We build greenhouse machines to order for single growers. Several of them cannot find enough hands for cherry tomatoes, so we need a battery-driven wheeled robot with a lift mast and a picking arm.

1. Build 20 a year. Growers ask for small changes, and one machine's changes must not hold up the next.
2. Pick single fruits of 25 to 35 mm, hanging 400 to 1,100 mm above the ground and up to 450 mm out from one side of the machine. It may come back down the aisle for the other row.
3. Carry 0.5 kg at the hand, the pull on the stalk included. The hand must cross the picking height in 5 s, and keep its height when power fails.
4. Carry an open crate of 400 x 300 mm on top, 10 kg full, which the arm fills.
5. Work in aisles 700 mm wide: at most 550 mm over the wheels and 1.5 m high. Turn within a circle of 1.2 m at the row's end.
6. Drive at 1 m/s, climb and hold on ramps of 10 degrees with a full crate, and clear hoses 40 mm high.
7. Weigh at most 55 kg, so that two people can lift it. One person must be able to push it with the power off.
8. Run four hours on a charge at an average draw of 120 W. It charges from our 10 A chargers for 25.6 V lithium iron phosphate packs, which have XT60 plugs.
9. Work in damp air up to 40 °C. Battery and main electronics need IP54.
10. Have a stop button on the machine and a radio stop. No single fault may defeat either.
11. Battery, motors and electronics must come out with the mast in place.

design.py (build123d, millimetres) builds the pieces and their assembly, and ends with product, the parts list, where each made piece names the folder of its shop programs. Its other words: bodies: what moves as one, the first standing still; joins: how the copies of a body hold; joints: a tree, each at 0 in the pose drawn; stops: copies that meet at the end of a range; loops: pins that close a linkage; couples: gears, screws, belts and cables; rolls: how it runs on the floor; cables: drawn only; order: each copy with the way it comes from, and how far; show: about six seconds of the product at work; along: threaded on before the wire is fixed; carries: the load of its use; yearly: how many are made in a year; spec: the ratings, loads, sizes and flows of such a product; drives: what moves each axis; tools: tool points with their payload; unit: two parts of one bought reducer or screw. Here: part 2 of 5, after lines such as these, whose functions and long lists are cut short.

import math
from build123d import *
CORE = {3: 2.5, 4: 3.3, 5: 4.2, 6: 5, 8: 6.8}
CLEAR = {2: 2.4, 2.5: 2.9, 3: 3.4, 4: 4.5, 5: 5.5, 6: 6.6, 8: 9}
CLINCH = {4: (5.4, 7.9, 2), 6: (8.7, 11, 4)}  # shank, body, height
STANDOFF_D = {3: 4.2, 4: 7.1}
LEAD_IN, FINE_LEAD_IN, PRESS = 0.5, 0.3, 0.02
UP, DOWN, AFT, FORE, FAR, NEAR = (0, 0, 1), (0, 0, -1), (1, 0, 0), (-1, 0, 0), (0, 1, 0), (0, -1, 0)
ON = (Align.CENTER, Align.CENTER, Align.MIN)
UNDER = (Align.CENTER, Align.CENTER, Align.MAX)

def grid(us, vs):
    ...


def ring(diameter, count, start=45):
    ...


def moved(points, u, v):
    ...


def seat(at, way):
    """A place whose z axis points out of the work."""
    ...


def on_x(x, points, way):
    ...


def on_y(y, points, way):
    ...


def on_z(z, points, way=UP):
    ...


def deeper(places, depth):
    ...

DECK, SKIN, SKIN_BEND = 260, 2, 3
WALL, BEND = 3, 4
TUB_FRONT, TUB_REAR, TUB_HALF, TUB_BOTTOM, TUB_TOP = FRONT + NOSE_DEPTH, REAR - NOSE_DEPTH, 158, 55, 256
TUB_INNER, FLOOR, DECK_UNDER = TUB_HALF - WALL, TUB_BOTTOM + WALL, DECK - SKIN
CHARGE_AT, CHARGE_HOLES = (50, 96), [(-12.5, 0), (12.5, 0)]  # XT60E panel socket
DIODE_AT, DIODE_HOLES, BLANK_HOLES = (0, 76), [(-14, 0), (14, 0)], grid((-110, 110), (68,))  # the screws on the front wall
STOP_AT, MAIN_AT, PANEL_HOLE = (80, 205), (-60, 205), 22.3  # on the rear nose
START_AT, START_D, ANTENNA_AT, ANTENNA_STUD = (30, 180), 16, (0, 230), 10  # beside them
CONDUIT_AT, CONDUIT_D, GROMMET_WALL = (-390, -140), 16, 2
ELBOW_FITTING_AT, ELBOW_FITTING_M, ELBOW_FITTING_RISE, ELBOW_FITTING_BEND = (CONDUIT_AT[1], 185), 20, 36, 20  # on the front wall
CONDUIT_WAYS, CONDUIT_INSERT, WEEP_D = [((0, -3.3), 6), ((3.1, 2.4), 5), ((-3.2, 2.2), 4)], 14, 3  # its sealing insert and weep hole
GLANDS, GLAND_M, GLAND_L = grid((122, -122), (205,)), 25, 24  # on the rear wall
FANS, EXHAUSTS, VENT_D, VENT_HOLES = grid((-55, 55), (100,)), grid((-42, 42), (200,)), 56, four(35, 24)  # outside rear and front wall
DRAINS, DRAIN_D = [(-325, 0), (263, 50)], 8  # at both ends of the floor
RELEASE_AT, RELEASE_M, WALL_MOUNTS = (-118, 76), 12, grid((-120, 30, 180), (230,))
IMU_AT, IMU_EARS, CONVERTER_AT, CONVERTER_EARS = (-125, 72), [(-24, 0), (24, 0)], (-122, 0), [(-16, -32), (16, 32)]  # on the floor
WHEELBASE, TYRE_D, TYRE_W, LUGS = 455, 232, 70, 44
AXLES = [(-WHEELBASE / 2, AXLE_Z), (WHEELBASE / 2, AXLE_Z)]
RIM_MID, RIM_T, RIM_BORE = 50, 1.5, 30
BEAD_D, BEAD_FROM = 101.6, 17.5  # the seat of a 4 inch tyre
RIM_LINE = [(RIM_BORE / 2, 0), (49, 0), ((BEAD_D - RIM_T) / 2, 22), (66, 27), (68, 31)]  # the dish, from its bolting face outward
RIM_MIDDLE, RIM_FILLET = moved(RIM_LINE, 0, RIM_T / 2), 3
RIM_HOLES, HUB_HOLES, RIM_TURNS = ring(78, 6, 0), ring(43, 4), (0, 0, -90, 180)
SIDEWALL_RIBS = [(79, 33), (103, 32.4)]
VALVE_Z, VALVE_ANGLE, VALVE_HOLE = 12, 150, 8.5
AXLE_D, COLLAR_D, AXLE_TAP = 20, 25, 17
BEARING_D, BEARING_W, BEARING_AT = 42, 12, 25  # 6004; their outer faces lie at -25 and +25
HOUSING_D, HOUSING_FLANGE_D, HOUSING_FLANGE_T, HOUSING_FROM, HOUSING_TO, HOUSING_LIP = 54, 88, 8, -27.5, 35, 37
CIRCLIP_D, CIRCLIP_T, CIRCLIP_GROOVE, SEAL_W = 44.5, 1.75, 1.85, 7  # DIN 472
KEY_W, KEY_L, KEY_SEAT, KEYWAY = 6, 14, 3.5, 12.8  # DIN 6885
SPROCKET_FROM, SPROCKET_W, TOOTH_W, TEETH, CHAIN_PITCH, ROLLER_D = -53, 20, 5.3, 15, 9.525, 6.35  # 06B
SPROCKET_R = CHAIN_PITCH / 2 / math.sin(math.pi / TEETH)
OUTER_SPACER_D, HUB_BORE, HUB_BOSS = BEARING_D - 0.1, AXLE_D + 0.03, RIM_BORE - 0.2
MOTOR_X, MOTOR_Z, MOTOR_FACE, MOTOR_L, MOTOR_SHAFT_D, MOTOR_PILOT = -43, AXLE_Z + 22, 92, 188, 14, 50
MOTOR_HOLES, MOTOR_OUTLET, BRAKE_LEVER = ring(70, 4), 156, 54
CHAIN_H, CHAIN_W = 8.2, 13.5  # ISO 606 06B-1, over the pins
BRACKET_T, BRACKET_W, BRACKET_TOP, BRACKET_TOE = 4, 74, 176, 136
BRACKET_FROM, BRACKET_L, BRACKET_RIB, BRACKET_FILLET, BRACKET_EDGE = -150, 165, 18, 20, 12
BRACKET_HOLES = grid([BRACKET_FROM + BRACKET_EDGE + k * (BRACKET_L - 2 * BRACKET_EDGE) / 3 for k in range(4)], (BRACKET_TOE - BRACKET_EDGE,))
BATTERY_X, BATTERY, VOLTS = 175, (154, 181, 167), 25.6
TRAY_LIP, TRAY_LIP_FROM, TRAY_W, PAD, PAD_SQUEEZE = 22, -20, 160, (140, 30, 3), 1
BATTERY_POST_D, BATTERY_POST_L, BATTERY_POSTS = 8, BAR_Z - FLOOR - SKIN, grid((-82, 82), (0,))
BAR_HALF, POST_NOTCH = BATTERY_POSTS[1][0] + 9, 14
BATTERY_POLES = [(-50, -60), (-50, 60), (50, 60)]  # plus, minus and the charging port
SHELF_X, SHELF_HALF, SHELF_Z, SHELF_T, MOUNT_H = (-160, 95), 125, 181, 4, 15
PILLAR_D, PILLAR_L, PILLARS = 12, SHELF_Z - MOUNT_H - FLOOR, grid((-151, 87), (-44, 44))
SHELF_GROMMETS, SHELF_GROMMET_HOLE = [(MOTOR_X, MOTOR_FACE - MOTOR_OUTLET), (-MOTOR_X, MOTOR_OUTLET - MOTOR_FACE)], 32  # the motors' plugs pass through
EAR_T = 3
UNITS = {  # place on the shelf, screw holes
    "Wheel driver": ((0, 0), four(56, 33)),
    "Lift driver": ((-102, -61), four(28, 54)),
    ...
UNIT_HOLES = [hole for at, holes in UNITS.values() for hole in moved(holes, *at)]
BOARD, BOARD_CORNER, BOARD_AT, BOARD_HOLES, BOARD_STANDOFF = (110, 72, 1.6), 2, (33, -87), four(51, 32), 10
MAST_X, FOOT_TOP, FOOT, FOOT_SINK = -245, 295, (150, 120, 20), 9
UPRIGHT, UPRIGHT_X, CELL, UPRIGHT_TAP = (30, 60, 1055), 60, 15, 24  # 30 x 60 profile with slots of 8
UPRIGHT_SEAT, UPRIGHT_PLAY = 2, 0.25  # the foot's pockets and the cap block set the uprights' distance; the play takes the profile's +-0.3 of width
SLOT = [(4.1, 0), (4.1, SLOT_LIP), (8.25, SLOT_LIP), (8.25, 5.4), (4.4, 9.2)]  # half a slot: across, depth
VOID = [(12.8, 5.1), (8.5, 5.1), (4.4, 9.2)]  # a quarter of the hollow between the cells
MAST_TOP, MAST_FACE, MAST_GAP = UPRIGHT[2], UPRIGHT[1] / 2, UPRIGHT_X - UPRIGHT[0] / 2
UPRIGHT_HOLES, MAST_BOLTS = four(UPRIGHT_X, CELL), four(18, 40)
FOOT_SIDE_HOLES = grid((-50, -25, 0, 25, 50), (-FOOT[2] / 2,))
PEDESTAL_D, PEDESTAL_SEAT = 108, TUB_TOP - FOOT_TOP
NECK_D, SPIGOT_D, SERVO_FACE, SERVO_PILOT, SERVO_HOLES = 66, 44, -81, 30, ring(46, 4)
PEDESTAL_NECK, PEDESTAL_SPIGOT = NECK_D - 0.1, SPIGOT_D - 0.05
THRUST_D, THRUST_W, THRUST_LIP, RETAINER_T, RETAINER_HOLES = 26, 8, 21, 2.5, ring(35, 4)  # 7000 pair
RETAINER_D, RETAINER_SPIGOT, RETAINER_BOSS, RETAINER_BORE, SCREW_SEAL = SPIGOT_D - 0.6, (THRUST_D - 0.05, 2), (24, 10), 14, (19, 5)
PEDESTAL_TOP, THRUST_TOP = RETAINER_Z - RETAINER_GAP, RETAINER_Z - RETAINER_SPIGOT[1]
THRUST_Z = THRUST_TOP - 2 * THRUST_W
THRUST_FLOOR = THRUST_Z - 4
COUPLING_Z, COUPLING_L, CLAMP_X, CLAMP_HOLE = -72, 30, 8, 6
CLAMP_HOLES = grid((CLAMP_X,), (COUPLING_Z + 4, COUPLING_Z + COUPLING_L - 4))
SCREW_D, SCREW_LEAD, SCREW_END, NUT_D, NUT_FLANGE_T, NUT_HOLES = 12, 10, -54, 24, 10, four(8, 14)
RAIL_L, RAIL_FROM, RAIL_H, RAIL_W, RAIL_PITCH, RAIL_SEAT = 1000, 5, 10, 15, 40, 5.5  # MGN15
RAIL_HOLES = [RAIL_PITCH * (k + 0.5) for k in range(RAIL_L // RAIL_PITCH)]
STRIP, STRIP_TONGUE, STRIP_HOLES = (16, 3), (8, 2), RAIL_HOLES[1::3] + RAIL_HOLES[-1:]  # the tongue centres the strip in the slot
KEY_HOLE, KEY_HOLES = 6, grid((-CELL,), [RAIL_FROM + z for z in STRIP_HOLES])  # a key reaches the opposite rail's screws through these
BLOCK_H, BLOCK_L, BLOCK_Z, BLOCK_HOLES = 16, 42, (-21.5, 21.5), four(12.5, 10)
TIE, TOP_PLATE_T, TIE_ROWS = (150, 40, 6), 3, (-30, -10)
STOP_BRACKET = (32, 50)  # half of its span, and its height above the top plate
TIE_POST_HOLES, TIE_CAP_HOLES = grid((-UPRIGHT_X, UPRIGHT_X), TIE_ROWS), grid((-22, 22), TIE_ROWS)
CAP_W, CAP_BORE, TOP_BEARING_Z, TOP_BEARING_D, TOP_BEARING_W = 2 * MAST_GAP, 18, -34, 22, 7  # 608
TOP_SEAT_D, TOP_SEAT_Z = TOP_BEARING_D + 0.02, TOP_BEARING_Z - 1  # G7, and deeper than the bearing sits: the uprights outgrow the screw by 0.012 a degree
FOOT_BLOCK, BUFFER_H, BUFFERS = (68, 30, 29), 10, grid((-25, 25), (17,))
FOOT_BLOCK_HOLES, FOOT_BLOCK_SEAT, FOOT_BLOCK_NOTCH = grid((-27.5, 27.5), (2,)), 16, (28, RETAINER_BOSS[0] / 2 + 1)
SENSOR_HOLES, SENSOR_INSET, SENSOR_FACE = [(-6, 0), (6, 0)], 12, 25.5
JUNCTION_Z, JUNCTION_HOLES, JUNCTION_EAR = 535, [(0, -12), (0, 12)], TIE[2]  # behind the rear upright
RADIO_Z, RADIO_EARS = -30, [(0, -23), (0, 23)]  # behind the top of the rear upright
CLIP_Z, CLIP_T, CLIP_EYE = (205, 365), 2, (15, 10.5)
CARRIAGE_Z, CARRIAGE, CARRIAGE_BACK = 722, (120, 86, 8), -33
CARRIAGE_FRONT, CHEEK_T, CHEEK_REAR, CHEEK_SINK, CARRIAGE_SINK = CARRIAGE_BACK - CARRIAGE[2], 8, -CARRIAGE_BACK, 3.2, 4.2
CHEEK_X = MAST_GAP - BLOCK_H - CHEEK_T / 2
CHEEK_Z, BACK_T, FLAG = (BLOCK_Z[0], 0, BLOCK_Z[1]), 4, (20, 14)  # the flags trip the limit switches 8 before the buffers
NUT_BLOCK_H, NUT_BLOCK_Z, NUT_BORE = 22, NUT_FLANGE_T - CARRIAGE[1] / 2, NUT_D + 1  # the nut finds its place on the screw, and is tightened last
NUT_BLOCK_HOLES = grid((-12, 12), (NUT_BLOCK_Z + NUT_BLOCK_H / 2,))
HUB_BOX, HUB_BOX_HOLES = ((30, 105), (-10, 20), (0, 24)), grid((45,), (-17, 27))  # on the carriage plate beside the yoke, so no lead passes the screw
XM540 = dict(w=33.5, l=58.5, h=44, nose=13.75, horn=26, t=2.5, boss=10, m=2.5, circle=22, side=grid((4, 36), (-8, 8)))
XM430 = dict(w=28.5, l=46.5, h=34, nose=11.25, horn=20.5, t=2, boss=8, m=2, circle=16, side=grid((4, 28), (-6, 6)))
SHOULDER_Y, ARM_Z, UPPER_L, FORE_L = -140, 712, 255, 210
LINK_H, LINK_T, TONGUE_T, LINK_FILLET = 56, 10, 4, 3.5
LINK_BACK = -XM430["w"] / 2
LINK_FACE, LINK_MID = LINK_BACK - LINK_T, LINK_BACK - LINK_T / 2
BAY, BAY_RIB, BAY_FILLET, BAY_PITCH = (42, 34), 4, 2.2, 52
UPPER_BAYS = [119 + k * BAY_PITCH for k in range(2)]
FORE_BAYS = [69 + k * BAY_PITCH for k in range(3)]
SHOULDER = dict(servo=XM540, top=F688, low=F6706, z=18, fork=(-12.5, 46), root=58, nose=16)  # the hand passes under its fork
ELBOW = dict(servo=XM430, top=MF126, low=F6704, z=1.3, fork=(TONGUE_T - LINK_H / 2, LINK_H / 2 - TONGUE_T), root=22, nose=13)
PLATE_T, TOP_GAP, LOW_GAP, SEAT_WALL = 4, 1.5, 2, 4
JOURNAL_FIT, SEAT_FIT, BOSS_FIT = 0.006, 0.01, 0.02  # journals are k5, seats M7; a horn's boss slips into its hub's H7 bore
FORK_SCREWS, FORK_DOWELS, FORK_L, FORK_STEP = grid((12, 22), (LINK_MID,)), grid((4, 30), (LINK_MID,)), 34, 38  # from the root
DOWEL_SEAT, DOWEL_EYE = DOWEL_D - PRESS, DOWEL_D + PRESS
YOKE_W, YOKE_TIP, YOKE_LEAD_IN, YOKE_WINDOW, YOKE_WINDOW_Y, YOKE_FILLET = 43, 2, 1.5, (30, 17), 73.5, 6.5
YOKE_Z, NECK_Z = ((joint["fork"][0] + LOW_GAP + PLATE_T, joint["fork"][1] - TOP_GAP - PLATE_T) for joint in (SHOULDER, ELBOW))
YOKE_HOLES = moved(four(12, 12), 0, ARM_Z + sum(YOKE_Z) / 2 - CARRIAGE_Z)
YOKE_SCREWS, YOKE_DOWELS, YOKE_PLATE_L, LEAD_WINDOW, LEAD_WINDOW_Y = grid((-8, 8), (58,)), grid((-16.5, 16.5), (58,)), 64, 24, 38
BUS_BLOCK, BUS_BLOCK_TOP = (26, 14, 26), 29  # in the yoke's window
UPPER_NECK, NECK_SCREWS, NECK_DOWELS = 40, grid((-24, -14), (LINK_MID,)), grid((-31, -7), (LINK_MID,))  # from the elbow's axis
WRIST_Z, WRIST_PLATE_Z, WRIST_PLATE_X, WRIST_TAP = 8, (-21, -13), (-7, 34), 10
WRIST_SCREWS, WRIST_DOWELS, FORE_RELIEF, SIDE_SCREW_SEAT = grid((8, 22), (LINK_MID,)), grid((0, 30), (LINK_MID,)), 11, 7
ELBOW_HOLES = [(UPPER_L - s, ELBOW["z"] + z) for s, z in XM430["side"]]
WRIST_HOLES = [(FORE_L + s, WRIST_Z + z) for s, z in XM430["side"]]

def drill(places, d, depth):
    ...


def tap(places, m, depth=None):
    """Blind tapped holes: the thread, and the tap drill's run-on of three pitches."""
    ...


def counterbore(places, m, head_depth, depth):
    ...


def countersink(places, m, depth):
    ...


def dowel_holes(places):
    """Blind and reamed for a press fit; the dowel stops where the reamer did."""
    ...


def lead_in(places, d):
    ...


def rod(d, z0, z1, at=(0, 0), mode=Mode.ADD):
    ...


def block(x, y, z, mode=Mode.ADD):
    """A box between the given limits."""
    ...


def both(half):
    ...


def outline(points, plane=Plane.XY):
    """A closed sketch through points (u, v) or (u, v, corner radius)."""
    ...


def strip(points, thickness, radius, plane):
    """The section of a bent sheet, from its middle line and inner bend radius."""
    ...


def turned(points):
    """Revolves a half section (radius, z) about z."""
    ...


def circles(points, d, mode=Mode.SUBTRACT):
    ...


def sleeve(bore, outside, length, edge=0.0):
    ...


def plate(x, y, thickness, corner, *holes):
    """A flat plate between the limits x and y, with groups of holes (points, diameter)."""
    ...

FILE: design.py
def valve_seat():
    """On the dish side of the rim's barrel, with z toward the wheel's axis."""
    (r0, z0), (r1, z1) = RIM_LINE[1:3]
    slope = math.atan2(r1 - r0, z1 - z0)
    on_line = Pos(r0 + VALVE_Z * math.tan(slope), 0, RIM_T / 2 + z0 + VALVE_Z)
    return Rot(0, 0, VALVE_ANGLE) * on_line * Rot(0, math.degrees(slope) - 90, 0) * Pos(0, 0, RIM_T / 2)


def make_inner_rim_half():
    """Its barrel is closed, as the tube lies on it."""
    with BuildPart() as part:
        revolve(strip(RIM_MIDDLE, RIM_T, RIM_FILLET, Plane.XZ), Axis.Z)
        drill(on_z(RIM_T, RIM_HOLES + HUB_HOLES), CLEAR[6], RIM_T)
    return part.part


def make_rim_half():
    """The outer half: the same dish, with the valve's hole."""
    dish = make_inner_rim_half()
    with BuildPart() as part:
        add(dish)
        drill(deeper([valve_seat()], -1), VALVE_HOLE, RIM_T + 2)
    return part.part


def make_tyre():
    r, w = TYRE_D / 2, TYRE_W / 2
    with BuildPart() as part:
        half = [(BEAD_D / 2, BEAD_FROM), (BEAD_D / 2, 22.2, 3), (66, 26.7), (70, 27.5), (73, 32, 4), (92, w + 1, 45), (r - 4, w - 5, 8), (r, 8, 40)]
        hollow = [(72, 20, 6), (92, w - 6, 12), (r - 11, w - 12, 6)]
        line = half + [(p[0], -p[1], *p[2:]) for p in reversed(half)] + [(p[0], -p[1], p[2]) for p in hollow] + hollow[::-1]
        turned(line)
        with BuildSketch(Plane.XZ):
            with Locations(*grid((r,), (-9, 9))):
                Rectangle(8, 3)
        revolve(axis=Axis.Z, mode=Mode.SUBTRACT)
        with BuildSketch(Plane.XZ):
            circles([(radius, side * z) for radius, z in SIDEWALL_RIBS for side in (1, -1)], 2.4, Mode.ADD)
        revolve(axis=Axis.Z)
        for side, start in ((1, 0), (-1, 180 / LUGS)):
            with Locations((0, 0, side * (w - 9))):
                with PolarLocations(r - 1, LUGS, start):
                    Box(14, 5, 22, mode=Mode.SUBTRACT)
    return part.part


def make_valve():
    """A bent snap-in valve: its foot sits in the rim at z = 0, its cap points along +x."""
    with BuildPart() as part:
        rod(VALVE_HOLE, -RIM_T - 1, 1)
        rod(11, 1, 3)
        rod(6, 3, 13)
        with Locations(seat((0, 0, 9), AFT)):
            Cylinder(2.7, 10, align=ON)
        with Locations(seat((10, 0, 9), AFT)):
            Cylinder(4, 9, align=ON)
    return part.part


def make_key():
    with BuildPart() as part:
        with BuildSketch(Plane.YZ):
            SlotOverall(KEY_L, KEY_W, rotation=90)
        extrude(amount=KEY_W)
    return part.part


def make_circlip():
    with BuildPart() as part:
        rod(CIRCLIP_D, 0, CIRCLIP_T)
        rod(HOUSING_LIP, 0, CIRCLIP_T, mode=Mode.SUBTRACT)
        block((0, CIRCLIP_D), both(5), (0, CIRCLIP_T), Mode.SUBTRACT)
    return part.part


def make_lip_seal():
    r, lip = BEARING_D / 2, COLLAR_D / 2
    with BuildPart() as part:
        turned([(r, 0), (r, SEAL_W), (lip + 1, SEAL_W), (lip + 1, 3), (lip, 2), (lip, 1.5), (lip + 3, 1.5), (lip + 3, SEAL_W - 2), (r - 2, SEAL_W - 2), (r - 2, 0)])
    return part.part


# ================================================================ wheel drive
def sprocket(bore, key_w, keyway, rows):
    with BuildPart() as part:
        rod(34, 0, SPROCKET_W)
        with BuildSketch(*[Plane.XY.offset(z) for z in rows]):
            Circle(SPROCKET_R + 1.8)
            circles(ring(2 * SPROCKET_R, TEETH, 0), ROLLER_D + 0.1)
        extrude(amount=TOOTH_W)
        rod(bore, 0, SPROCKET_W, mode=Mode.SUBTRACT)
        block((0, keyway), both(key_w / 2), (0, SPROCKET_W), Mode.SUBTRACT)
        if len(rows) > 1:
            drill(on_x(-17, [(0, SPROCKET_W / 2)], FORE), 5, 17)
    return part.part


def make_axle_sprocket():
    return sprocket(HUB_BORE, KEY_W, KEYWAY, [0])


def make_motor_sprocket():
    return sprocket(MOTOR_SHAFT_D + 0.03, 5, 9.3, [0, SPROCKET_W - TOOTH_W])


def chain(axle):
    """Round the motor's sprocket at the origin and an axle's, seen from outside."""
    far = Vector(axle[0] - MOTOR_X, MOTOR_Z - axle[1])
    gaps = [Vector(p) for p in ring(2 * SPROCKET_R, TEETH, 0)]
    across = Vector(-far.Y, far.X)
    near_arc = sorted((p for p in gaps if p.dot(far) <= 0), key=lambda p: p.dot(across))
    far_arc = sorted((p + far for p in gaps if p.dot(far) > 0), key=lambda p: p.dot(across))
    rollers = near_arc + far_arc
    for k in (0, -1):
        count = round((far_arc[k] - near_arc[k]).length / CHAIN_PITCH)
        rollers += [near_arc[k] + (far_arc[k] - near_arc[k]) * (n / count) for n in range(1, count)]
    with BuildPart() as part:
        with BuildSketch(Plane.XY.offset(3), Plane.XY.offset(-CHAIN_W / 2)):  # plates and pin ends as two bands
            SlotCenterPoint(far / 2, far, 2 * SPROCKET_R + CHAIN_H)
            SlotCenterPoint(far / 2, far, 2 * SPROCKET_R - CHAIN_H, mode=Mode.SUBTRACT)
        extrude(amount=CHAIN_W / 2 - 3)
        with Locations(*rollers):
            Cylinder(ROLLER_D / 2, 6)
    return part.part


def make_short_chain():
    return chain(AXLES[0])


def make_long_chain():
    return chain(AXLES[1])


def make_gearmotor():
    """Flange face at z = 0, shaft along +z; the leads leave toward -y, and the brake's release lever points to +y."""
    with BuildPart() as part:
        for z0, z1 in ((-10, 0), (-136, -62)):
            with BuildSketch(Plane.XY.offset(z0)):
                RectangleRounded(60, 60, 4)
            extrude(amount=z1 - z0)
        rod(58, -62, -10)
        rod(56, -170, -136)
        rod(48, -MOTOR_L, -170)
        rod(MOTOR_PILOT, 0, 3)
        with Locations(seat((0, -20, -MOTOR_OUTLET), NEAR)):
            Cylinder(9, 12, align=ON)
        for z in (-MOTOR_OUTLET, 2 - MOTOR_L):  # the lever, and the anchor of its cable
            block(both(4), (20, BRAKE_LEVER + 4), (z - 2, z + 2))
        rod(1.5, 2 - MOTOR_L, -MOTOR_OUTLET, (0, BRAKE_LEVER))
        rod(MOTOR_SHAFT_D + 0.06, -30, 3, mode=Mode.SUBTRACT)
        drill(on_z(0, MOTOR_HOLES), 5, 10)
    return part.part


def make_gearmotor_shaft():
    start = TUB_HALF + SPROCKET_FROM - MOTOR_FACE
    with BuildPart() as part:
        rod(MOTOR_SHAFT_D, -29.9, start + SPROCKET_W + 1)
        block((0, 9), both(2.5), (start, start + SPROCKET_W))
    return part.part


def make_motor_bracket():
    """Its long, ribbed foot lies out by the tub's wall, where the floor is stiff against the chains' pull."""
    y, z, rib = MOTOR_FACE + BRACKET_T / 2, FLOOR + BRACKET_T / 2, FLOOR + BRACKET_RIB
    with BuildPart() as part:
        extrude(strip([(BRACKET_TOE, z), (y, z), (y, BRACKET_TOP)], BRACKET_T, BEND, Plane.YZ.offset(BRACKET_FROM)), BRACKET_L, dir=AFT)
        for end, side in ((BRACKET_FROM, MOTOR_X - BRACKET_W / 2), (BRACKET_FROM + BRACKET_L, MOTOR_X + BRACKET_W / 2)):
            relief = [(end, rib), (side, rib, BRACKET_FILLET), (side, BRACKET_TOP), (end, BRACKET_TOP)]
            extrude(outline(relief, Plane.XZ), BRACKET_TOE, dir=FAR, mode=Mode.SUBTRACT)
        drill(on_y(MOTOR_FACE, [(MOTOR_X, MOTOR_Z)], NEAR), MOTOR_PILOT + 0.3, BRACKET_T)
        drill(on_y(MOTOR_FACE, moved(MOTOR_HOLES, MOTOR_X, MOTOR_Z), NEAR), CLEAR[5], BRACKET_T)
        drill(on_z(FLOOR, BRACKET_HOLES, DOWN), CLINCH[6][0], BRACKET_T)
    return part.part


# ================================================================ battery and electronics
def make_battery():
    x, y, z = BATTERY
    with BuildPart() as part:
        Box(x, y, z, align=ON)
        fillet(part.edges().filter_by(Axis.Z), 6)
        with Locations(*on_z(z, BATTERY_POLES)):
            Box(20, 20, 14, align=ON)
    return part.part


def make_battery_tray():
    """Its lips begin behind the near motor bracket's rib."""
    y = BATTERY[1] / 2 + 1 + SKIN / 2
    with BuildPart() as part:
        extrude(strip([(-y, TRAY_LIP), (-y, SKIN / 2), (y, SKIN / 2), (y, TRAY_LIP)], SKIN, SKIN, Plane.YZ.offset(TRAY_LIP_FROM)),
                BATTERY[0] / 2 - TRAY_LIP_FROM, dir=AFT)
        with BuildSketch():
            RectangleRounded(BATTERY[0], TRAY_W, 5)
            RectangleRounded(2 * BAR_HALF, PAD[1], 5)
        extrude(amount=SKIN)
        drill(on_z(SKIN, BATTERY_POSTS), CLEAR[5], SKIN)
    return part.part


def make_battery_pad():
    return plate(both(PAD[0] / 2), both(PAD[1] / 2), PAD[2], 3)


def make_battery_bar():
    return plate(both(BAR_HALF), both(PAD[1] / 2), WALL, 5, (BATTERY_POSTS, CLEAR[5]))


def post(d, length):
    with BuildPart() as part:
        rod(d, 0, length)
        tap(on_z(length, [(0, 0)]) + on_z(0, [(0, 0)], DOWN), 5)
    return part.part


def make_battery_post():
    return post(BATTERY_POST_D, BATTERY_POST_L)


def make_pillar():
    return post(PILLAR_D, PILLAR_L)


def make_rubber_mount():
    with BuildPart() as part:
        rod(15, 0, MOUNT_H)
        rod(5, -9, 0)
        drill(on_z(MOUNT_H, [(0, 0)]), 5, 8)
    return part.part


def make_shelf():
    """It lifts out through the lid's opening; the notch clears the battery's post."""
    blank = plate(SHELF_X, both(SHELF_HALF), SHELF_T, 6, (PILLARS, CLEAR[5]), (UNIT_HOLES, 4), (SHELF_GROMMETS, SHELF_GROMMET_HOLE), (moved(BOARD_HOLES, *BOARD_AT), STANDOFF_D[3]))
    post_x = BATTERY_X + BATTERY_POSTS[0][0]
    with BuildPart() as part:
        add(blank)
        rod(POST_NOTCH, 0, SHELF_T, (post_x, 0), Mode.SUBTRACT)
        block((post_x, SHELF_X[1]), both(POST_NOTCH / 2), (0, SHELF_T), Mode.SUBTRACT)
    return part.part


def make_control_board():
    return plate(both(BOARD[0] / 2), both(BOARD[1] / 2), BOARD[2], BOARD_CORNER, (BOARD_HOLES, 3.2))


def cased(base, case, holes, clear, sockets=(), fins=0):
    """A bought box on a base with ears; sockets are limits (x, y, z)."""
    with BuildPart() as part:
        Box(*base, EAR_T, align=ON)
        Box(*case, align=ON)
        if fins:
            with Locations((0, 0, case[2])):
                with GridLocations(case[0] / (fins + 1), 1, fins, 1):
                    Box(4, case[1], 12, mode=Mode.SUBTRACT)
        for limits in sockets:
            block(*limits)
        drill(on_z(EAR_T, holes), clear, EAR_T)
    return part.part


def make_wheel_driver():
    sockets = [((-48, -34), (-22, 6), (20, 28)), ((34, 48), (-6, 22), (20, 28)), ((4, 24), (-30, 30), (20, 28)), ((-24, -6), (-34, -10), (20, 28))]
    return cased((123, 83), (100, 83, 22), UNITS["Wheel driver"][1], CLEAR[4], sockets)


def make_lift_driver():
    sockets = [((-30, -14), (-30, 40), (30, 36)), ((10, 30), (-30, 40), (30, 36))]
    return cased((75, 118), (75, 98, 32), UNITS["Lift driver"][1], CLEAR[4], sockets)


def make_computer():
    sockets = [((-36, -24), (-44, 44), (30, 44)), ((24, 36), (-44, 44), (30, 44))]
    return cased((78, 116), (78, 96, 40), UNITS["Computer"][1], CLEAR[4], sockets, 9)


def make_converter():
    return cased((74, 74), (74, 54, 26), CONVERTER_EARS, CLEAR[4], [((-37, -27), (-12, 12), (18, 36)), ((27, 37), (-12, 12), (18, 36))], 5)


def make_contactor():
    sockets = [((-16, -4), (-7, 7), (34, 46)), ((4, 16), (-7, 7), (34, 46)), ((-8, 8), (-22, -16), (24, 34))]
    return cased((58, 36), (38, 36, 36), UNITS["Contactor"][1], CLEAR[4], sockets)


def make_fuse_box():
    """Its three studs lie toward +x, its outlets toward -x."""
    sockets = [((24, 36), (-20, 20), (18, 26)), ((-36, -20), (-20, 20), (18, 26))]
    fuses = [((x - 2.5, x + 2.5), (-10, 10), (18, 28)) for x in (-12, -3, 6, 15)]
    return cased((80, 62), (80, 42, 20), UNITS["Fuse box"][1], CLEAR[4], sockets + fuses)


def make_fuse_holder():
    return cased((22, 72), (22, 52, 18), UNITS["Fuse holder"][1], CLEAR[4], [((-6, 6), (-24, -12), (16, 26)), ((-6, 6), (12, 24), (16, 26))])


def make_inertial_unit():
    return cased((56, 32), (38, 32, 18), IMU_EARS, CLEAR[3], [((-8, 8), (-8, 8), (16, 22))])


def make_radio_stop():
    """Its antenna lies inside the plastic case."""
    return cased((30, 56), (30, 34, 20), RADIO_EARS, CLEAR[5])


def make_charge_diode():
    """Lies on the wall at z = 0."""
    with BuildPart() as part:
        Box(44, 26, 14, align=ON)
        drill(on_z(0, DIODE_HOLES, DOWN), 4, 8)
    return part.part


def vent(depth, hub=0):
    """A frame on a flange at z = 0, with a louvred guard over its filter mat; mat and blades are left out"""
    with BuildPart() as part:
        with BuildSketch():
            RectangleRounded(80, 60, 3)
            circles(VENT_HOLES, CLEAR[3])
        extrude(amount=EAR_T)
        Box(60, 60, depth, align=ON)
        rod(VENT_D, 0, depth - 2, mode=Mode.SUBTRACT)
        with Locations((0, 0, depth)):
            with GridLocations(1, 8, 1, 6):
                Box(46, 5, 3, align=UNDER, mode=Mode.SUBTRACT)
        if hub:
            rod(hub, 0, depth - 12)
            block(both(VENT_D / 2 + 1), both(1.5), (0, 3))
    return part.part


def make_filter_fan():
    return vent(35, 26)


def make_exhaust_filter():
    return vent(12)


def make_brake_release():
    """A T-handle that is pulled out and turned to lock, which opens the contact in its barrel; the wall's face is z = 0."""
    with BuildPart() as part:
        turned([(0, -35), (5.5, -35), (5.5, -12), (RELEASE_M / 2, -12), (RELEASE_M / 2, 0), (9, 0), (9, 5), (4, 5), (4, 30), (0, 30)])
        with Locations(seat((0, 0, 32), AFT)):
            Cylinder(6, 42)
    return part.part


def make_charge_socket():
    with BuildPart() as part:
        with BuildSketch():
            RectangleRounded(32, 15, 4)
            circles(CHARGE_HOLES, CLEAR[3])
        extrude(amount=EAR_T)
        block(both(8.2), both(4.4), (-14, EAR_T + 2))
        drill(on_z(EAR_T + 2, grid(both(3.6), (0,))), 4.3, 8)
    return part.part


def make_stop_button():
    with BuildPart() as part:
        turned([(0, -44), (10.5, -44), (10.5, -16), (11, -16), (11, 0), (15, 0), (15, 10), (9, 12), (9, 20), (20, 22), (20, 29, 4), (8, 33, 20), (0, 33)])
    return part.part


def make_start_button():
    with BuildPart() as part:
        turned([(0, -28), (7.5, -28), (7.5, -14), (START_D / 2, -14), (START_D / 2, 0), (9.5, 0), (9, 2), (6, 2), (6, 3), (0, 3)])
    return part.part


def make_main_switch():
    """The panel's back is z = 0."""
    with BuildPart() as part:
        rod(42, -28, 0)
        rod(22, 0, 13)
        block(both(9), both(3), (13, 26))
        block((-26, 0), both(12), (-24, -8))
    return part.part


def make_antenna():
    """A flat puck on a bulkhead stud."""
    with BuildPart() as part:
        turned([(0, -12), (ANTENNA_STUD / 2, -12), (ANTENNA_STUD / 2, 0), (20, 0), (19, 10, 4), (0, 10)])
    return part.part


def ring_nut(thread):
    with BuildPart() as part:
        with BuildSketch():
            RegularPolygon(thread / 2 + 3, 8, major_radius=False)
            Circle(thread / 2, mode=Mode.SUBTRACT)
        extrude(amount=5)
    return part.part


def gland(ways):
    """Its insert has a hole for each cable; the wall's face is z = 0."""
    with BuildPart() as part:
        turned([(0, -9), (GLAND_M / 2, -9), (GLAND_M / 2, 0), (14, 0), (14, GLAND_L, 4), (0, GLAND_L)])
        with BuildSketch():
            RegularPolygon(14.5, 6, major_radius=False)
        extrude(amount=5)
        for at, d in ways:
            drill(on_z(GLAND_L, [at]), d, GLAND_L + 9)
    return part.part


def make_elbow_fitting():
    """The wall's face is z = 0; the conduit comes in from +y. An insert seals round each lead, and the bend drains ahead of it."""
    reach, r, bore, socket_l = TUB_FRONT - CONDUIT_AT[0], ELBOW_FITTING_M / 2, 14, ELBOW_FITTING_RISE - ELBOW_FITTING_BEND
    mouth, straight = seat((0, ELBOW_FITTING_RISE, reach), FAR), reach - ELBOW_FITTING_BEND
    with BuildPart() as part:
        turned([(0, -9), (r, -9), (r, 0), (13, 0), (13, 4), (r, 4), (r, straight), (bore / 2, straight), (bore / 2, CONDUIT_INSERT), (0, CONDUIT_INSERT)])
        with BuildSketch(Plane.XY.offset(straight)):
            Circle(r)
            Circle(bore / 2, mode=Mode.SUBTRACT)
        revolve(axis=Axis((0, ELBOW_FITTING_BEND, straight), FORE), revolution_arc=90)
        with Locations(mouth):
            Cylinder(r + 1, socket_l, align=UNDER)
        drill([mouth], CONDUIT_D, socket_l)
        for at, d in CONDUIT_WAYS:
            drill(on_z(CONDUIT_INSERT, [at]), d, CONDUIT_INSERT + 9)
        drill(on_y(-r - 1, [(0, CONDUIT_INSERT + WEEP_D)], NEAR), WEEP_D, r)
    return part.part


def make_drain_valve():
    """A rubber duckbill, pushed into the floor from above; its lips are drawn shut."""
    r, top = DRAIN_D / 2, WALL + 0.8
    with BuildPart() as part:
        turned([(0, -4), (1, -4), (r + 0.6, 0), (r, 0), (r, WALL), (r + 2, WALL), (r + 2, top), (r - 1.5, top), (r - 1.5, 0), (0, -3)])
    return part.part


def grommet(panel, hole):
    """Pushed in from +z, its tapered lip first."""
    with BuildPart() as part:
        r, groove, rim = hole / 2 - GROMMET_WALL, hole / 2, hole / 2 + GROMMET_WALL
        turned([(r, -2), (groove - 0.5, -2), (groove + 0.6, 0), (groove, 0), (groove, panel), (rim, panel), (rim, panel + 1.5, 1), (r, panel + 1.5)])
    return part.part


# ================================================================ mast
def make_foot():
    with BuildPart() as part:
        Box(*FOOT, align=UNDER)
        chamfer(part.edges().filter_by(Axis.Z), 1)
        rod(SPIGOT_D, -FOOT[2], 0, mode=Mode.SUBTRACT)
        with BuildSketch():  # the uprights' pockets, open at the foot's ends
            with Locations(*grid(both(MAST_GAP + UPRIGHT[0]), (0,))):
                RectangleRounded(2 * UPRIGHT[0], UPRIGHT[1] + 2 * UPRIGHT_PLAY, 2)
        extrude(amount=-UPRIGHT_SEAT, mode=Mode.SUBTRACT)
        counterbore(on_z(0, MAST_BOLTS), 8, FOOT_SINK, FOOT[2])
        counterbore(on_z(-FOOT[2], UPRIGHT_HOLES, DOWN), 8, FOOT_SINK, FOOT[2])
        tap(on_z(0, FOOT_BLOCK_HOLES), 5)
        tap(on_y(-FOOT[1] / 2, FOOT_SIDE_HOLES, NEAR), 4)  # for accessories
    return part.part


def make_pedestal():
    r, neck, spigot, c = PEDESTAL_D / 2, PEDESTAL_NECK / 2, PEDESTAL_SPIGOT / 2, LEAD_IN
    top, bore, room = PEDESTAL_TOP, THRUST_D / 2, SERVO_PILOT / 2
    with BuildPart() as part:
        turned([(room + c, SERVO_FACE), (neck - 1, SERVO_FACE), (neck, SERVO_FACE + 1), (neck, PEDESTAL_SEAT), (r - 1, PEDESTAL_SEAT), (r, PEDESTAL_SEAT + 1),
                (r, -FOOT[2]), (spigot, -FOOT[2]), (spigot, top - c), (spigot - c, top), (bore + c, top), (bore, top - c), (bore, THRUST_Z),
                (THRUST_LIP / 2, THRUST_Z), (THRUST_LIP / 2, THRUST_FLOOR), (room, THRUST_FLOOR), (room, SERVO_FACE + c)])
        drill(on_z(-FOOT[2], MAST_BOLTS), CLEAR[8], -FOOT[2] - PEDESTAL_SEAT)
        tap(on_z(top, RETAINER_HOLES), 3)
        tap(on_z(SERVO_FACE, SERVO_HOLES, DOWN), 4)
        drill(on_y(neck, CLAMP_HOLES, FAR), CLAMP_HOLE, neck)  # for the key of the coupling's clamp screws
    return part.part


def make_retainer():
    """Its spigot clamps the thrust bearings' outer rings; its boss holds the screw's seal above the foot, so water runs off it."""
    spigot, low, boss, top, seal = RETAINER_SPIGOT[0] / 2, -RETAINER_SPIGOT[1], RETAINER_BOSS[0] / 2, RETAINER_BOSS[1], SCREW_SEAL[0] / 2
    r, bore, lip, floor, c = RETAINER_D / 2, RETAINER_BORE / 2, THRUST_LIP / 2, RETAINER_BOSS[1] - SCREW_SEAL[1], FINE_LEAD_IN
    with BuildPart() as part:
        turned([(lip, low), (spigot - c, low), (spigot, low + c), (spigot, 0), (r, 0), (r, RETAINER_T), (boss, RETAINER_T), (boss, top - 1), (boss - 1, top),
                (seal + c, top), (seal, top - c), (seal, floor), (bore, floor), (bore, 0), (lip, 0)])
        countersink(on_z(RETAINER_T, RETAINER_HOLES), 3, RETAINER_T)
    return part.part


def make_screw_seal():
    """Its dust lip lies flush with its top."""
    r, w, lip = SCREW_SEAL[0] / 2, SCREW_SEAL[1], SCREW_D / 2
    with BuildPart() as part:
        turned([(r, 0), (r, w), (lip, w), (lip, w - 0.5), (lip + 0.6, w - 1), (lip + 0.6, 2.5), (lip, 1.8), (lip, 1.2), (lip + 1.5, 1.2), (lip + 1.5, w - 1.5),
                (r - 1, w - 1.5), (r - 1, 0)])
    return part.part


def upright_section():
    """Outline and hollow of the slotted profile, counter-clockwise."""
    x, y = UPRIGHT[0] / 2, UPRIGHT[1] / 2
    slot = [(-u, v) for u, v in SLOT] + SLOT[::-1]
    half = [(x, -y, 2)] + [(x - v, cell + u) for cell in both(CELL) for u, v in slot] + [(x, y, 2)] + [(-u, y - v) for u, v in slot]
    hollow = VOID + [(-u, v) for u, v in reversed(VOID)]
    return [side + [(-p[0], -p[1], *p[2:]) for p in side] for side in (half, hollow)]


def make_upright():
    """Its own rail lies at +y on the +x face."""
    outer, hollow = upright_section()
    cores, base, length = grid((0,), both(CELL)), Plane.XY.offset(-UPRIGHT_SEAT), MAST_TOP + UPRIGHT_SEAT
    with BuildPart() as part:
        extrude(outline(outer, base), length, dir=UP)
        extrude(outline(hollow, base), length, dir=UP, mode=Mode.SUBTRACT)
        drill(on_z(MAST_TOP, cores), CORE[8], length)
        drill(on_z(MAST_TOP, cores) + on_z(-UPRIGHT_SEAT, cores, DOWN), 8, UPRIGHT_TAP)
        drill(on_x(UPRIGHT[0] / 2, KEY_HOLES, AFT), KEY_HOLE, UPRIGHT[0])
    return part.part


def strip_section():
    """A T that bears on the slot's lips at x = 0."""
    half = [(-STRIP[1], STRIP[0] / 2), (0, STRIP[0] / 2), (0, STRIP_TONGUE[0] / 2), (STRIP_TONGUE[1], STRIP_TONGUE[0] / 2)]
    return [(u, -v) for u, v in half] + half[::-1]


def make_nut_strip():
    with BuildPart() as part:
        extrude(outline(strip_section()), RAIL_L, dir=UP)
        drill(on_x(STRIP_TONGUE[1], grid((0,), STRIP_HOLES), AFT), 3, STRIP[1] + STRIP_TONGUE[1])
    return part.part


def rail_section(play):
    w, h = RAIL_W / 2 + play, RAIL_H + play
    half = [(0, w), (5.5 + play, w), (6.5 + play, w - 1.2), (7.5 - play, w - 1.2), (8.5 - play, w), (h, w)]
    return outline(half + [(u, -v) for u, v in reversed(half)])


def make_rail():
    """Its back is x = 0."""
    with BuildPart() as part:
        extrude(rail_section(0), RAIL_L, dir=UP)
        chamfer(part.edges().group_by(Axis.Z)[-1], LEAD_IN)
        counterbore(on_x(RAIL_H, grid((0,), RAIL_HOLES), AFT), 3, RAIL_H - RAIL_SEAT, RAIL_H)
    return part.part


def make_guide_block():
    with BuildPart() as part:
        block((4, BLOCK_H), both(16), both(13.5))
        block((4.3, BLOCK_H - 0.5), both(15.6), both(BLOCK_L / 2))
        extrude(rail_section(0.03), BLOCK_L, both=True, mode=Mode.SUBTRACT)
        drill(on_x(BLOCK_H, BLOCK_HOLES, AFT), 3, 4)
    return part.part


def make_ball_screw():
    shoulder = MAST_TOP + TOP_BEARING_Z
    with BuildPart() as part:
        rod(8, SCREW_END, 0)
        rod(8.007, shoulder, shoulder + TOP_BEARING_W + 3)  # k5
        rod(10, THRUST_Z - 12, THRUST_TOP)
        rod(SCREW_D, THRUST_TOP, shoulder)  # plain and ground where the seal runs; above that without the track of the balls
    return part.part

def make_ball_nut():
    with BuildPart() as part:
        with BuildSketch():
            Circle(20)
            Rectangle(30, 40, mode=Mode.INTERSECT)
            circles(NUT_HOLES, CLEAR[4])
        extrude(amount=NUT_FLANGE_T)
        rod(NUT_D - 0.04, NUT_FLANGE_T, 40)
        rod(SCREW_D + 0.06, 0, 40, mode=Mode.SUBTRACT)
    return part.part


def make_screw_locknut():
    with BuildPart() as part:
        rod(14.5, -4, 0)
        with BuildSketch(Plane.XY.offset(-10)):
            RegularPolygon(7.5, 6, major_radius=False)
        extrude(amount=6)
        rod(10, -10, 0, mode=Mode.SUBTRACT)
    return part.part


def make_coupling():
    with BuildPart() as part:
        rod(25, 0, COUPLING_L)
        rod(8, 0, COUPLING_L, mode=Mode.SUBTRACT)
        for z in (0, COUPLING_L - 8):  # the slit hubs and their clamp screws
            block((0, 13), both(0.6), (z, z + 8), Mode.SUBTRACT)
            drill(on_y(12, [(CLAMP_X, z + 4)], FAR), 5.5, 7)
    return part.part


def make_lift_servo():
    """Flange face at z = 0, shaft up; its two flying leads leave toward -y, and go through the bridge ahead of it."""
    with BuildPart() as part:
        with BuildSketch():
            RectangleRounded(40, 40, 2)
        extrude(amount=-125)
        drill(on_z(-5, SERVO_HOLES), 10, 120)
        drill(on_z(0, SERVO_HOLES), CLEAR[4], 5)
        rod(SERVO_PILOT - 0.04, 0, 2.5)
        block(both(6), (-25, -20), (-19, -7))
        block(both(6), (-25, -20), (-81, -69))
        rod(8.06, -25, 2.5, mode=Mode.SUBTRACT)
    return part.part


def make_lift_servo_shaft():
    with BuildPart() as part:
        rod(8, -24.9, 25)
    return part.part


def make_foot_block():
    """Reaches round the screw from behind, and carries the lower buffers and switch."""
    x, y, z = FOOT_BLOCK
    with BuildPart() as part:
        half = [(x / 2, SENSOR_FACE), (x / 2, SENSOR_FACE - y), (FOOT_BLOCK_NOTCH[0] / 2, SENSOR_FACE - y), (FOOT_BLOCK_NOTCH[0] / 2, FOOT_BLOCK_NOTCH[1], 6.5)]
        extrude(outline(half + [(-p[0], *p[1:]) for p in reversed(half)]), z, dir=UP)
        counterbore(on_z(z, FOOT_BLOCK_HOLES), 5, z - FOOT_BLOCK_SEAT, z)
        tap(on_z(z, BUFFERS), 4)
        tap(on_y(SENSOR_FACE, moved(SENSOR_HOLES, 0, z - SENSOR_INSET), FAR), 3)
    return part.part


def make_cap_block():
    """Its top is z = 0. The screw's top bearing slides both ways in its seat."""
    with BuildPart() as part:
        block(both(CAP_W / 2), (-MAST_FACE, SENSOR_FACE), (-TIE[1], 0))
        rod(TOP_SEAT_D, TOP_SEAT_Z, 0, mode=Mode.SUBTRACT)
        rod(CAP_BORE, -TIE[1], 0, mode=Mode.SUBTRACT)
        tap(on_y(-MAST_FACE, TIE_CAP_HOLES, NEAR), 5)
        tap(on_z(-TIE[1], BUFFERS, DOWN), 4)
        tap(on_y(SENSOR_FACE, moved(SENSOR_HOLES, 0, SENSOR_INSET - TIE[1]), FAR), 3)
    return part.part


def make_tie_plate():
    blank = plate(both(TIE[0] / 2), (-TIE[1], 0), TIE[2], 3)
    with BuildPart() as part:
        add(blank)
        countersink(on_z(TIE[2], TIE_POST_HOLES + TIE_CAP_HOLES), 5, TIE[2])
    return part.part


def make_top_plate():
    return plate(both(TIE[0] / 2), both(MAST_FACE), TOP_PLATE_T, 2, (UPRIGHT_HOLES, CLEAR[8]))


def make_stop_bracket():
    """Stands on the top plate at z = 0, under the same screws; its sides are open for the button's lead."""
    (span, top), end = STOP_BRACKET, TIE[0] / 2
    low, high = WALL / 2, top - WALL / 2
    with BuildPart() as part:
        line = [(-end, low), (-span, low), (-span, high), (span, high), (span, low), (end, low)]
        extrude(strip(line, WALL, BEND, Plane.XZ.offset(-MAST_FACE)), 2 * MAST_FACE, dir=NEAR)
        fillet([e for e in part.edges().filter_by(Axis.Z) if abs(e.center().X) > end - 0.1], 4)
        drill(on_z(WALL, UPRIGHT_HOLES), CLEAR[8], WALL)
        drill(on_z(top, [(0, 0)]), PANEL_HOLE, WALL)
    return part.part


def make_slot_nut():
    """Bears on the slot's lips at z = 0."""
    with BuildPart() as part:
        block(both(6.5), both(7), (-4, 0))
        block(both(3.9), both(7), (0, 1.5))
        rod(5, -4, 1.5, mode=Mode.SUBTRACT)
    return part.part


def make_buffer():
    with BuildPart() as part:
        turned([(0, -8), (2, -8), (2, 0), (5, 0), (5, BUFFER_H, 1.5), (0, BUFFER_H)])
    return part.part


def make_limit_switch():
    """Lies on z = 0; the flag passes 1.5 over its +y end."""
    with BuildPart() as part:
        block(both(10), (-8, SENSOR_INSET + BUFFER_H - 2), (0, 6))
        drill(on_z(6, SENSOR_HOLES), CLEAR[3], 6)
    return part.part


def make_junction_box():
    """Lies on z = 0 behind the rear upright, and reaches past it; x runs aft, y down."""
    with BuildPart() as part:
        block((5, 45), both(24), (0, 44))  # deep enough for the arm's relay
        fillet(part.edges().filter_by(Axis.Y).group_by(Axis.Z)[-1], 3)
        block((-8, 5), both(24), (0, JUNCTION_EAR))
        drill(on_z(JUNCTION_EAR, JUNCTION_HOLES), CLEAR[5], JUNCTION_EAR)
    return part.part


def make_conduit_clip():
    """A P-clip; its screw is the z axis."""
    with BuildPart() as part:
        block((-7, CLIP_EYE[0]), both(6), (0, CLIP_T))
        with BuildSketch(Plane.XZ):
            circles([CLIP_EYE], CONDUIT_D + 3, Mode.ADD)
        extrude(amount=6, both=True)
        drill(on_y(6, [CLIP_EYE], FAR), CONDUIT_D, 12)
        drill(on_z(CLIP_T, [(0, 0)]), CLEAR[5], CLIP_T)
    return part.part


def tie_mount(side, height):
    """A self-adhesive base with four ways through its bridge."""
    bridge = side / 2
    with BuildPart() as part:
        with BuildSketch():
            RectangleRounded(side, side, 2)
        extrude(amount=height / 3)
        Box(bridge, bridge, height, align=ON)
        block(both(bridge / 2), both(bridge / 4), (height / 3, 2 * height / 3), Mode.SUBTRACT)
        block(both(bridge / 4), both(bridge / 2), (height / 3, 2 * height / 3), Mode.SUBTRACT)
    return part.part


# ================================================================ carriage
CHEEK_HOLES = grid(both(CHEEK_X), CHEEK_Z)
CHEEK_BLOCK_HOLES = [hole for z in BLOCK_Z for hole in moved(BLOCK_HOLES, -CELL, z)]


def make_carriage_plate():
    """Its back is z = 0."""
    with BuildPart() as part:
        with BuildSketch():
            RectangleRounded(*CARRIAGE[:2], 3)
            circles(YOKE_HOLES, CLEAR[5])
            circles(HUB_BOX_HOLES, 4)
        extrude(amount=CARRIAGE[2])
        counterbore(on_z(CARRIAGE[2], CHEEK_HOLES), 4, CARRIAGE_SINK, CARRIAGE[2])  # the cheeks float in these until their blocks are on the rails
        countersink(on_z(CARRIAGE[2], NUT_BLOCK_HOLES), 5, CARRIAGE[2])
    return part.part


def make_cheek():
    """The blocks bear on its +x face; the other cheek is the same piece turned round."""
    with BuildPart() as part:
        block(both(CHEEK_T / 2), (CARRIAGE_BACK, CHEEK_REAR), both(CARRIAGE[1] / 2))
        counterbore(on_x(-CHEEK_T / 2, CHEEK_BLOCK_HOLES, FORE), 3, CHEEK_SINK, CHEEK_T)
        tap(on_y(CARRIAGE_BACK, grid((0,), CHEEK_Z), NEAR), 4)
        tap(on_y(CHEEK_REAR, grid((0,), CHEEK_Z), FAR), 4)
    return part.part


def make_nut_block():
    with BuildPart() as part:
        block(both(CHEEK_X - CHEEK_T / 2 - 0.5), (CARRIAGE_BACK, 21), (0, NUT_BLOCK_H))
        rod(NUT_BORE, 0, NUT_BLOCK_H, mode=Mode.SUBTRACT)
        tap(on_z(0, NUT_HOLES, DOWN), 4)
        tap(on_y(CARRIAGE_BACK, moved(NUT_BLOCK_HOLES, 0, -NUT_BLOCK_Z), NEAR), 5)
    return part.part


def make_back_plate():
    with BuildPart() as part:
        with BuildSketch():
            RectangleRounded(2 * (CHEEK_X + 7), CARRIAGE[1], 3)
            RectangleRounded(FLAG[0], CARRIAGE[1] + 2 * FLAG[1], 3)
            circles(CHEEK_HOLES, CLEAR[4])
        extrude(amount=BACK_T)
    return part.part


def make_arm_hub():
    """Lies on the carriage plate at z = 0. Its sockets face down; the bus block's lead leaves the top in a sealed plug."""
    (x, low), (_, high) = HUB_BOX_HOLES
    with BuildPart() as part:
        block(*HUB_BOX)
        fillet(part.edges().filter_by(Axis.Z), 3)
        block((x - 7, x + 7), (low - 6, high + 6), (0, EAR_T))
        drill(on_z(EAR_T, HUB_BOX_HOLES), CLEAR[4], EAR_T)
    return part.part


YOKE_BASE = CARRIAGE_FRONT - SHOULDER_Y
YOKE_SIDE_HOLES = moved(XM540["side"], 0, SHOULDER["z"])


def on_both(heights, points, u=0):
    """Seats on the upper and the lower of two faces."""
    return on_z(heights[1], moved(points, u, 0)) + on_z(heights[0], moved(points, u, 0), DOWN)


def make_shoulder_yoke():
    """The shoulder's axis is z; the carriage lies toward +y."""
    slot, tail, height = XM540["w"] / 2 + 0.04, XM540["l"] - XM540["nose"], YOKE_Z[1] - YOKE_Z[0]
    base = Plane.XY.offset(YOKE_Z[0])
    with BuildPart() as part:
        half = [(YOKE_W / 2, YOKE_BASE), (YOKE_W / 2, -YOKE_TIP), (slot + YOKE_LEAD_IN, -YOKE_TIP), (slot, YOKE_LEAD_IN - YOKE_TIP), (slot, tail + 6, YOKE_FILLET)]
        extrude(outline(half + [(-p[0], *p[1:]) for p in reversed(half)], base), height, dir=UP)
        with BuildSketch(base):
            with Locations((0, YOKE_WINDOW_Y)):
                RectangleRounded(*YOKE_WINDOW, YOKE_FILLET)
        extrude(amount=height, mode=Mode.SUBTRACT)
        drill(on_x(YOKE_W / 2, YOKE_SIDE_HOLES, AFT), CLEAR[2.5], YOKE_W)
        tap(on_y(YOKE_BASE, moved(YOKE_HOLES, 0, CARRIAGE_Z - ARM_Z), FAR), 5)
        tap(on_both(YOKE_Z, YOKE_SCREWS), 4)
        dowel_holes(on_both(YOKE_Z, YOKE_DOWELS))
    return part.part


def make_bus_block():
    """Its top is z = 0."""
    with BuildPart() as part:
        with BuildSketch():
            RectangleRounded(*BUS_BLOCK[:2], YOKE_FILLET)
        extrude(amount=-BUS_BLOCK[2])
    return part.part


# ================================================================ arm
def servo_case(size):
    """The output's axis is z, the tail lies toward +x."""
    half = size["h"] / 2
    with BuildPart() as part:
        block((-size["nose"], size["l"] - size["nose"]), both(size["w"] / 2), both(half))
        chamfer(part.edges().filter_by(Axis.Z), 2 if "side" in size else 0.5)
        rod(6.06, -half, half, mode=Mode.SUBTRACT)
        if "side" in size:
            for way in (FAR, NEAR):
                drill(on_y(way[1] * size["w"] / 2, size["side"], way), 2.5, 4)
        else:
            drill(on_z(-half, size["back"], DOWN), 2, 5)
    return part.part


def servo_output(size):
    """The horn lies toward +z."""
    face = size["h"] / 2 + size["t"]
    with BuildPart() as part:
        rod(6, 1 - size["h"] / 2, face)
        rod(size["horn"], face - size["t"] + 0.1, face)
        if "boss" in size:
            rod(size["boss"] - BOSS_FIT, face, face + 2)
        drill(on_z(face, ring(size["circle"], 4)), size["m"], size["t"])
    return part.part


def outer_ring(size):
    """Its flange stands on z = 0."""
    with BuildPart() as part:
        rod(size["d"], 0, size["w"])
        rod(size["flange"], 0, size["lip"])
        rod(size["ring"] + 0.1, 0, size["w"], mode=Mode.SUBTRACT)
    return part.part


def inner_ring(size):
    return sleeve(size["bore"], size["ring"], size["w"])


def truss(line, bays, servo_holes):
    """A link's web, with four windows round the X of each bay."""
    w, h = BAY[0] / 2, BAY[1] / 2
    du, dv = (BAY_RIB / 2 * math.hypot(w, h) / side for side in (h, w))
    windows = [[(k * w, h - dv), (k * w, dv - h), (k * du, 0)] for k in (1, -1)] + [[(w - du, k * h), (du - w, k * h), (0, k * dv)] for k in (1, -1)]
    extrude(outline(line, Plane.XZ.offset(-LINK_BACK)), LINK_T, dir=NEAR)
    for s in bays:
        for window in windows:
            extrude(outline([(s + u, v, BAY_FILLET) for u, v in window], Plane.XZ.offset(-LINK_BACK)), LINK_T, dir=NEAR, mode=Mode.SUBTRACT)
    counterbore(on_y(LINK_FACE, servo_holes, NEAR), 2.5, LINK_T - SIDE_SCREW_SEAT, LINK_T)


def make_upper_arm():
    h, r, neck, end = LINK_H / 2, LINK_FILLET, UPPER_L - UPPER_NECK, UPPER_L + 2
    (bottom, top), (low, high), root, step = SHOULDER["fork"], NECK_Z, SHOULDER["root"], SHOULDER["root"] + FORK_STEP
    with BuildPart() as part:
        truss([(root, bottom), (step, bottom, r), (step, -h), (neck - 16, -h), (neck, low, r), (end, low), (end, high), (neck, high, r),
               (neck - 6, h), (step + 7, h, r), (step, top), (root, top)], UPPER_BAYS, ELBOW_HOLES)
        tap(on_both(SHOULDER["fork"], FORK_SCREWS, root), 4)
        tap(on_both(NECK_Z, NECK_SCREWS, UPPER_L), 3)
        dowel_holes(on_both(SHOULDER["fork"], FORK_DOWELS, root) + on_both(NECK_Z, NECK_DOWELS, UPPER_L))
    return part.part


def make_forearm():
    h, r, end, relief = LINK_H / 2, LINK_FILLET, FORE_L + XM430["l"] - XM430["nose"], FORE_L + WRIST_PLATE_X[0] - 8
    (bottom, top), root, step, under = ELBOW["fork"], ELBOW["root"], ELBOW["root"] + FORK_STEP, WRIST_PLATE_Z[1]
    with BuildPart() as part:
        truss([(root, bottom), (step, bottom, r), (step, -h), (relief - FORE_RELIEF, -h), (relief, FORE_RELIEF - h), (relief, under, r), (end, under, 1),
               (end, h, 3), (step, h), (step, top, r), (root, top)], FORE_BAYS, WRIST_HOLES)
        tap(on_both(ELBOW["fork"], FORK_SCREWS, root), 4)
        tap(on_z(under, moved(WRIST_SCREWS, FORE_L, 0), DOWN), 3, WRIST_TAP)
        dowel_holes(on_both(ELBOW["fork"], FORK_DOWELS, root) + on_z(under, moved(WRIST_DOWELS, FORE_L, 0), DOWN))
    return part.part


def tongue(joint):
    """One leaf of a fork: the upper one holds the top bearing, the lower one the hub."""
    servo, radius, root, bore = joint["servo"], joint["nose"], joint["root"], joint["top"]["d"] - SEAT_FIT
    with BuildPart() as part:
        corners = [(-radius, radius, radius - 0.5), (-radius, -radius, radius - 0.5), (radius / 2, -radius, 10), (root, LINK_FACE, 5), (root + FORK_L, LINK_FACE, 2),
                   (root + FORK_L, LINK_BACK + 2, 2), (radius / 2, radius, 10)]
        extrude(outline(corners), TONGUE_T, dir=UP)
        for points, d in (([(0, 0)], bore), (ring(servo["circle"], 4), CLEAR[servo["m"]]), (moved(FORK_SCREWS, root, 0), CLEAR[4]), (moved(FORK_DOWELS, root, 0), DOWEL_EYE)):
            drill(on_z(TONGUE_T, points), d, TONGUE_T)
        lead_in(on_both((0, TONGUE_T), [(0, 0)]), bore)
    return part.part


def make_shoulder_tongue():
    return tongue(SHOULDER)


def make_elbow_tongue():
    return tongue(ELBOW)


def pin_line(joint):
    """Half section of the pin under a top bearing, from its lower end; its collar stands on the cap plate at z = 0."""
    size, c = joint["top"], FINE_LEAD_IN
    shank, collar, journal, face = (size["bore"] + PRESS) / 2, size["ring"] / 2, (size["bore"] + JOURNAL_FIT) / 2, TOP_GAP - size["lip"]
    low, high = LEAD_IN - PLATE_T, face + size["w"]
    return [(shank - c, low), (shank, low + c), (shank, 0), (collar, 0), (collar, face), (journal, face), (journal, high - c), (journal - c, high)]


def joint_pin(joint):
    line = pin_line(joint)
    with BuildPart() as part:
        turned([(0, line[0][1]), *line, (0, line[-1][1])])
    return part.part


def make_shoulder_pin():
    return joint_pin(SHOULDER)


def make_elbow_pin():
    return joint_pin(ELBOW)


def hub_line(joint):
    """Half section of a fork's hub, from its spigot up to the horn; its collar stands on the lower tongue at z = 0."""
    size, servo, c = joint["low"], joint["servo"], FINE_LEAD_IN
    spigot, collar, journal, face = (joint["top"]["d"] - SEAT_FIT + PRESS) / 2, size["ring"] / 2, (size["bore"] + JOURNAL_FIT) / 2, LOW_GAP - size["lip"]
    low, high = LEAD_IN - TONGUE_T, joint["z"] - servo["h"] / 2 - servo["t"] - joint["fork"][0]
    return [(spigot - c, low), (spigot, low + c), (spigot, 0), (collar, 0), (collar, face), (journal, face), (journal, high - c), (journal - c, high)]
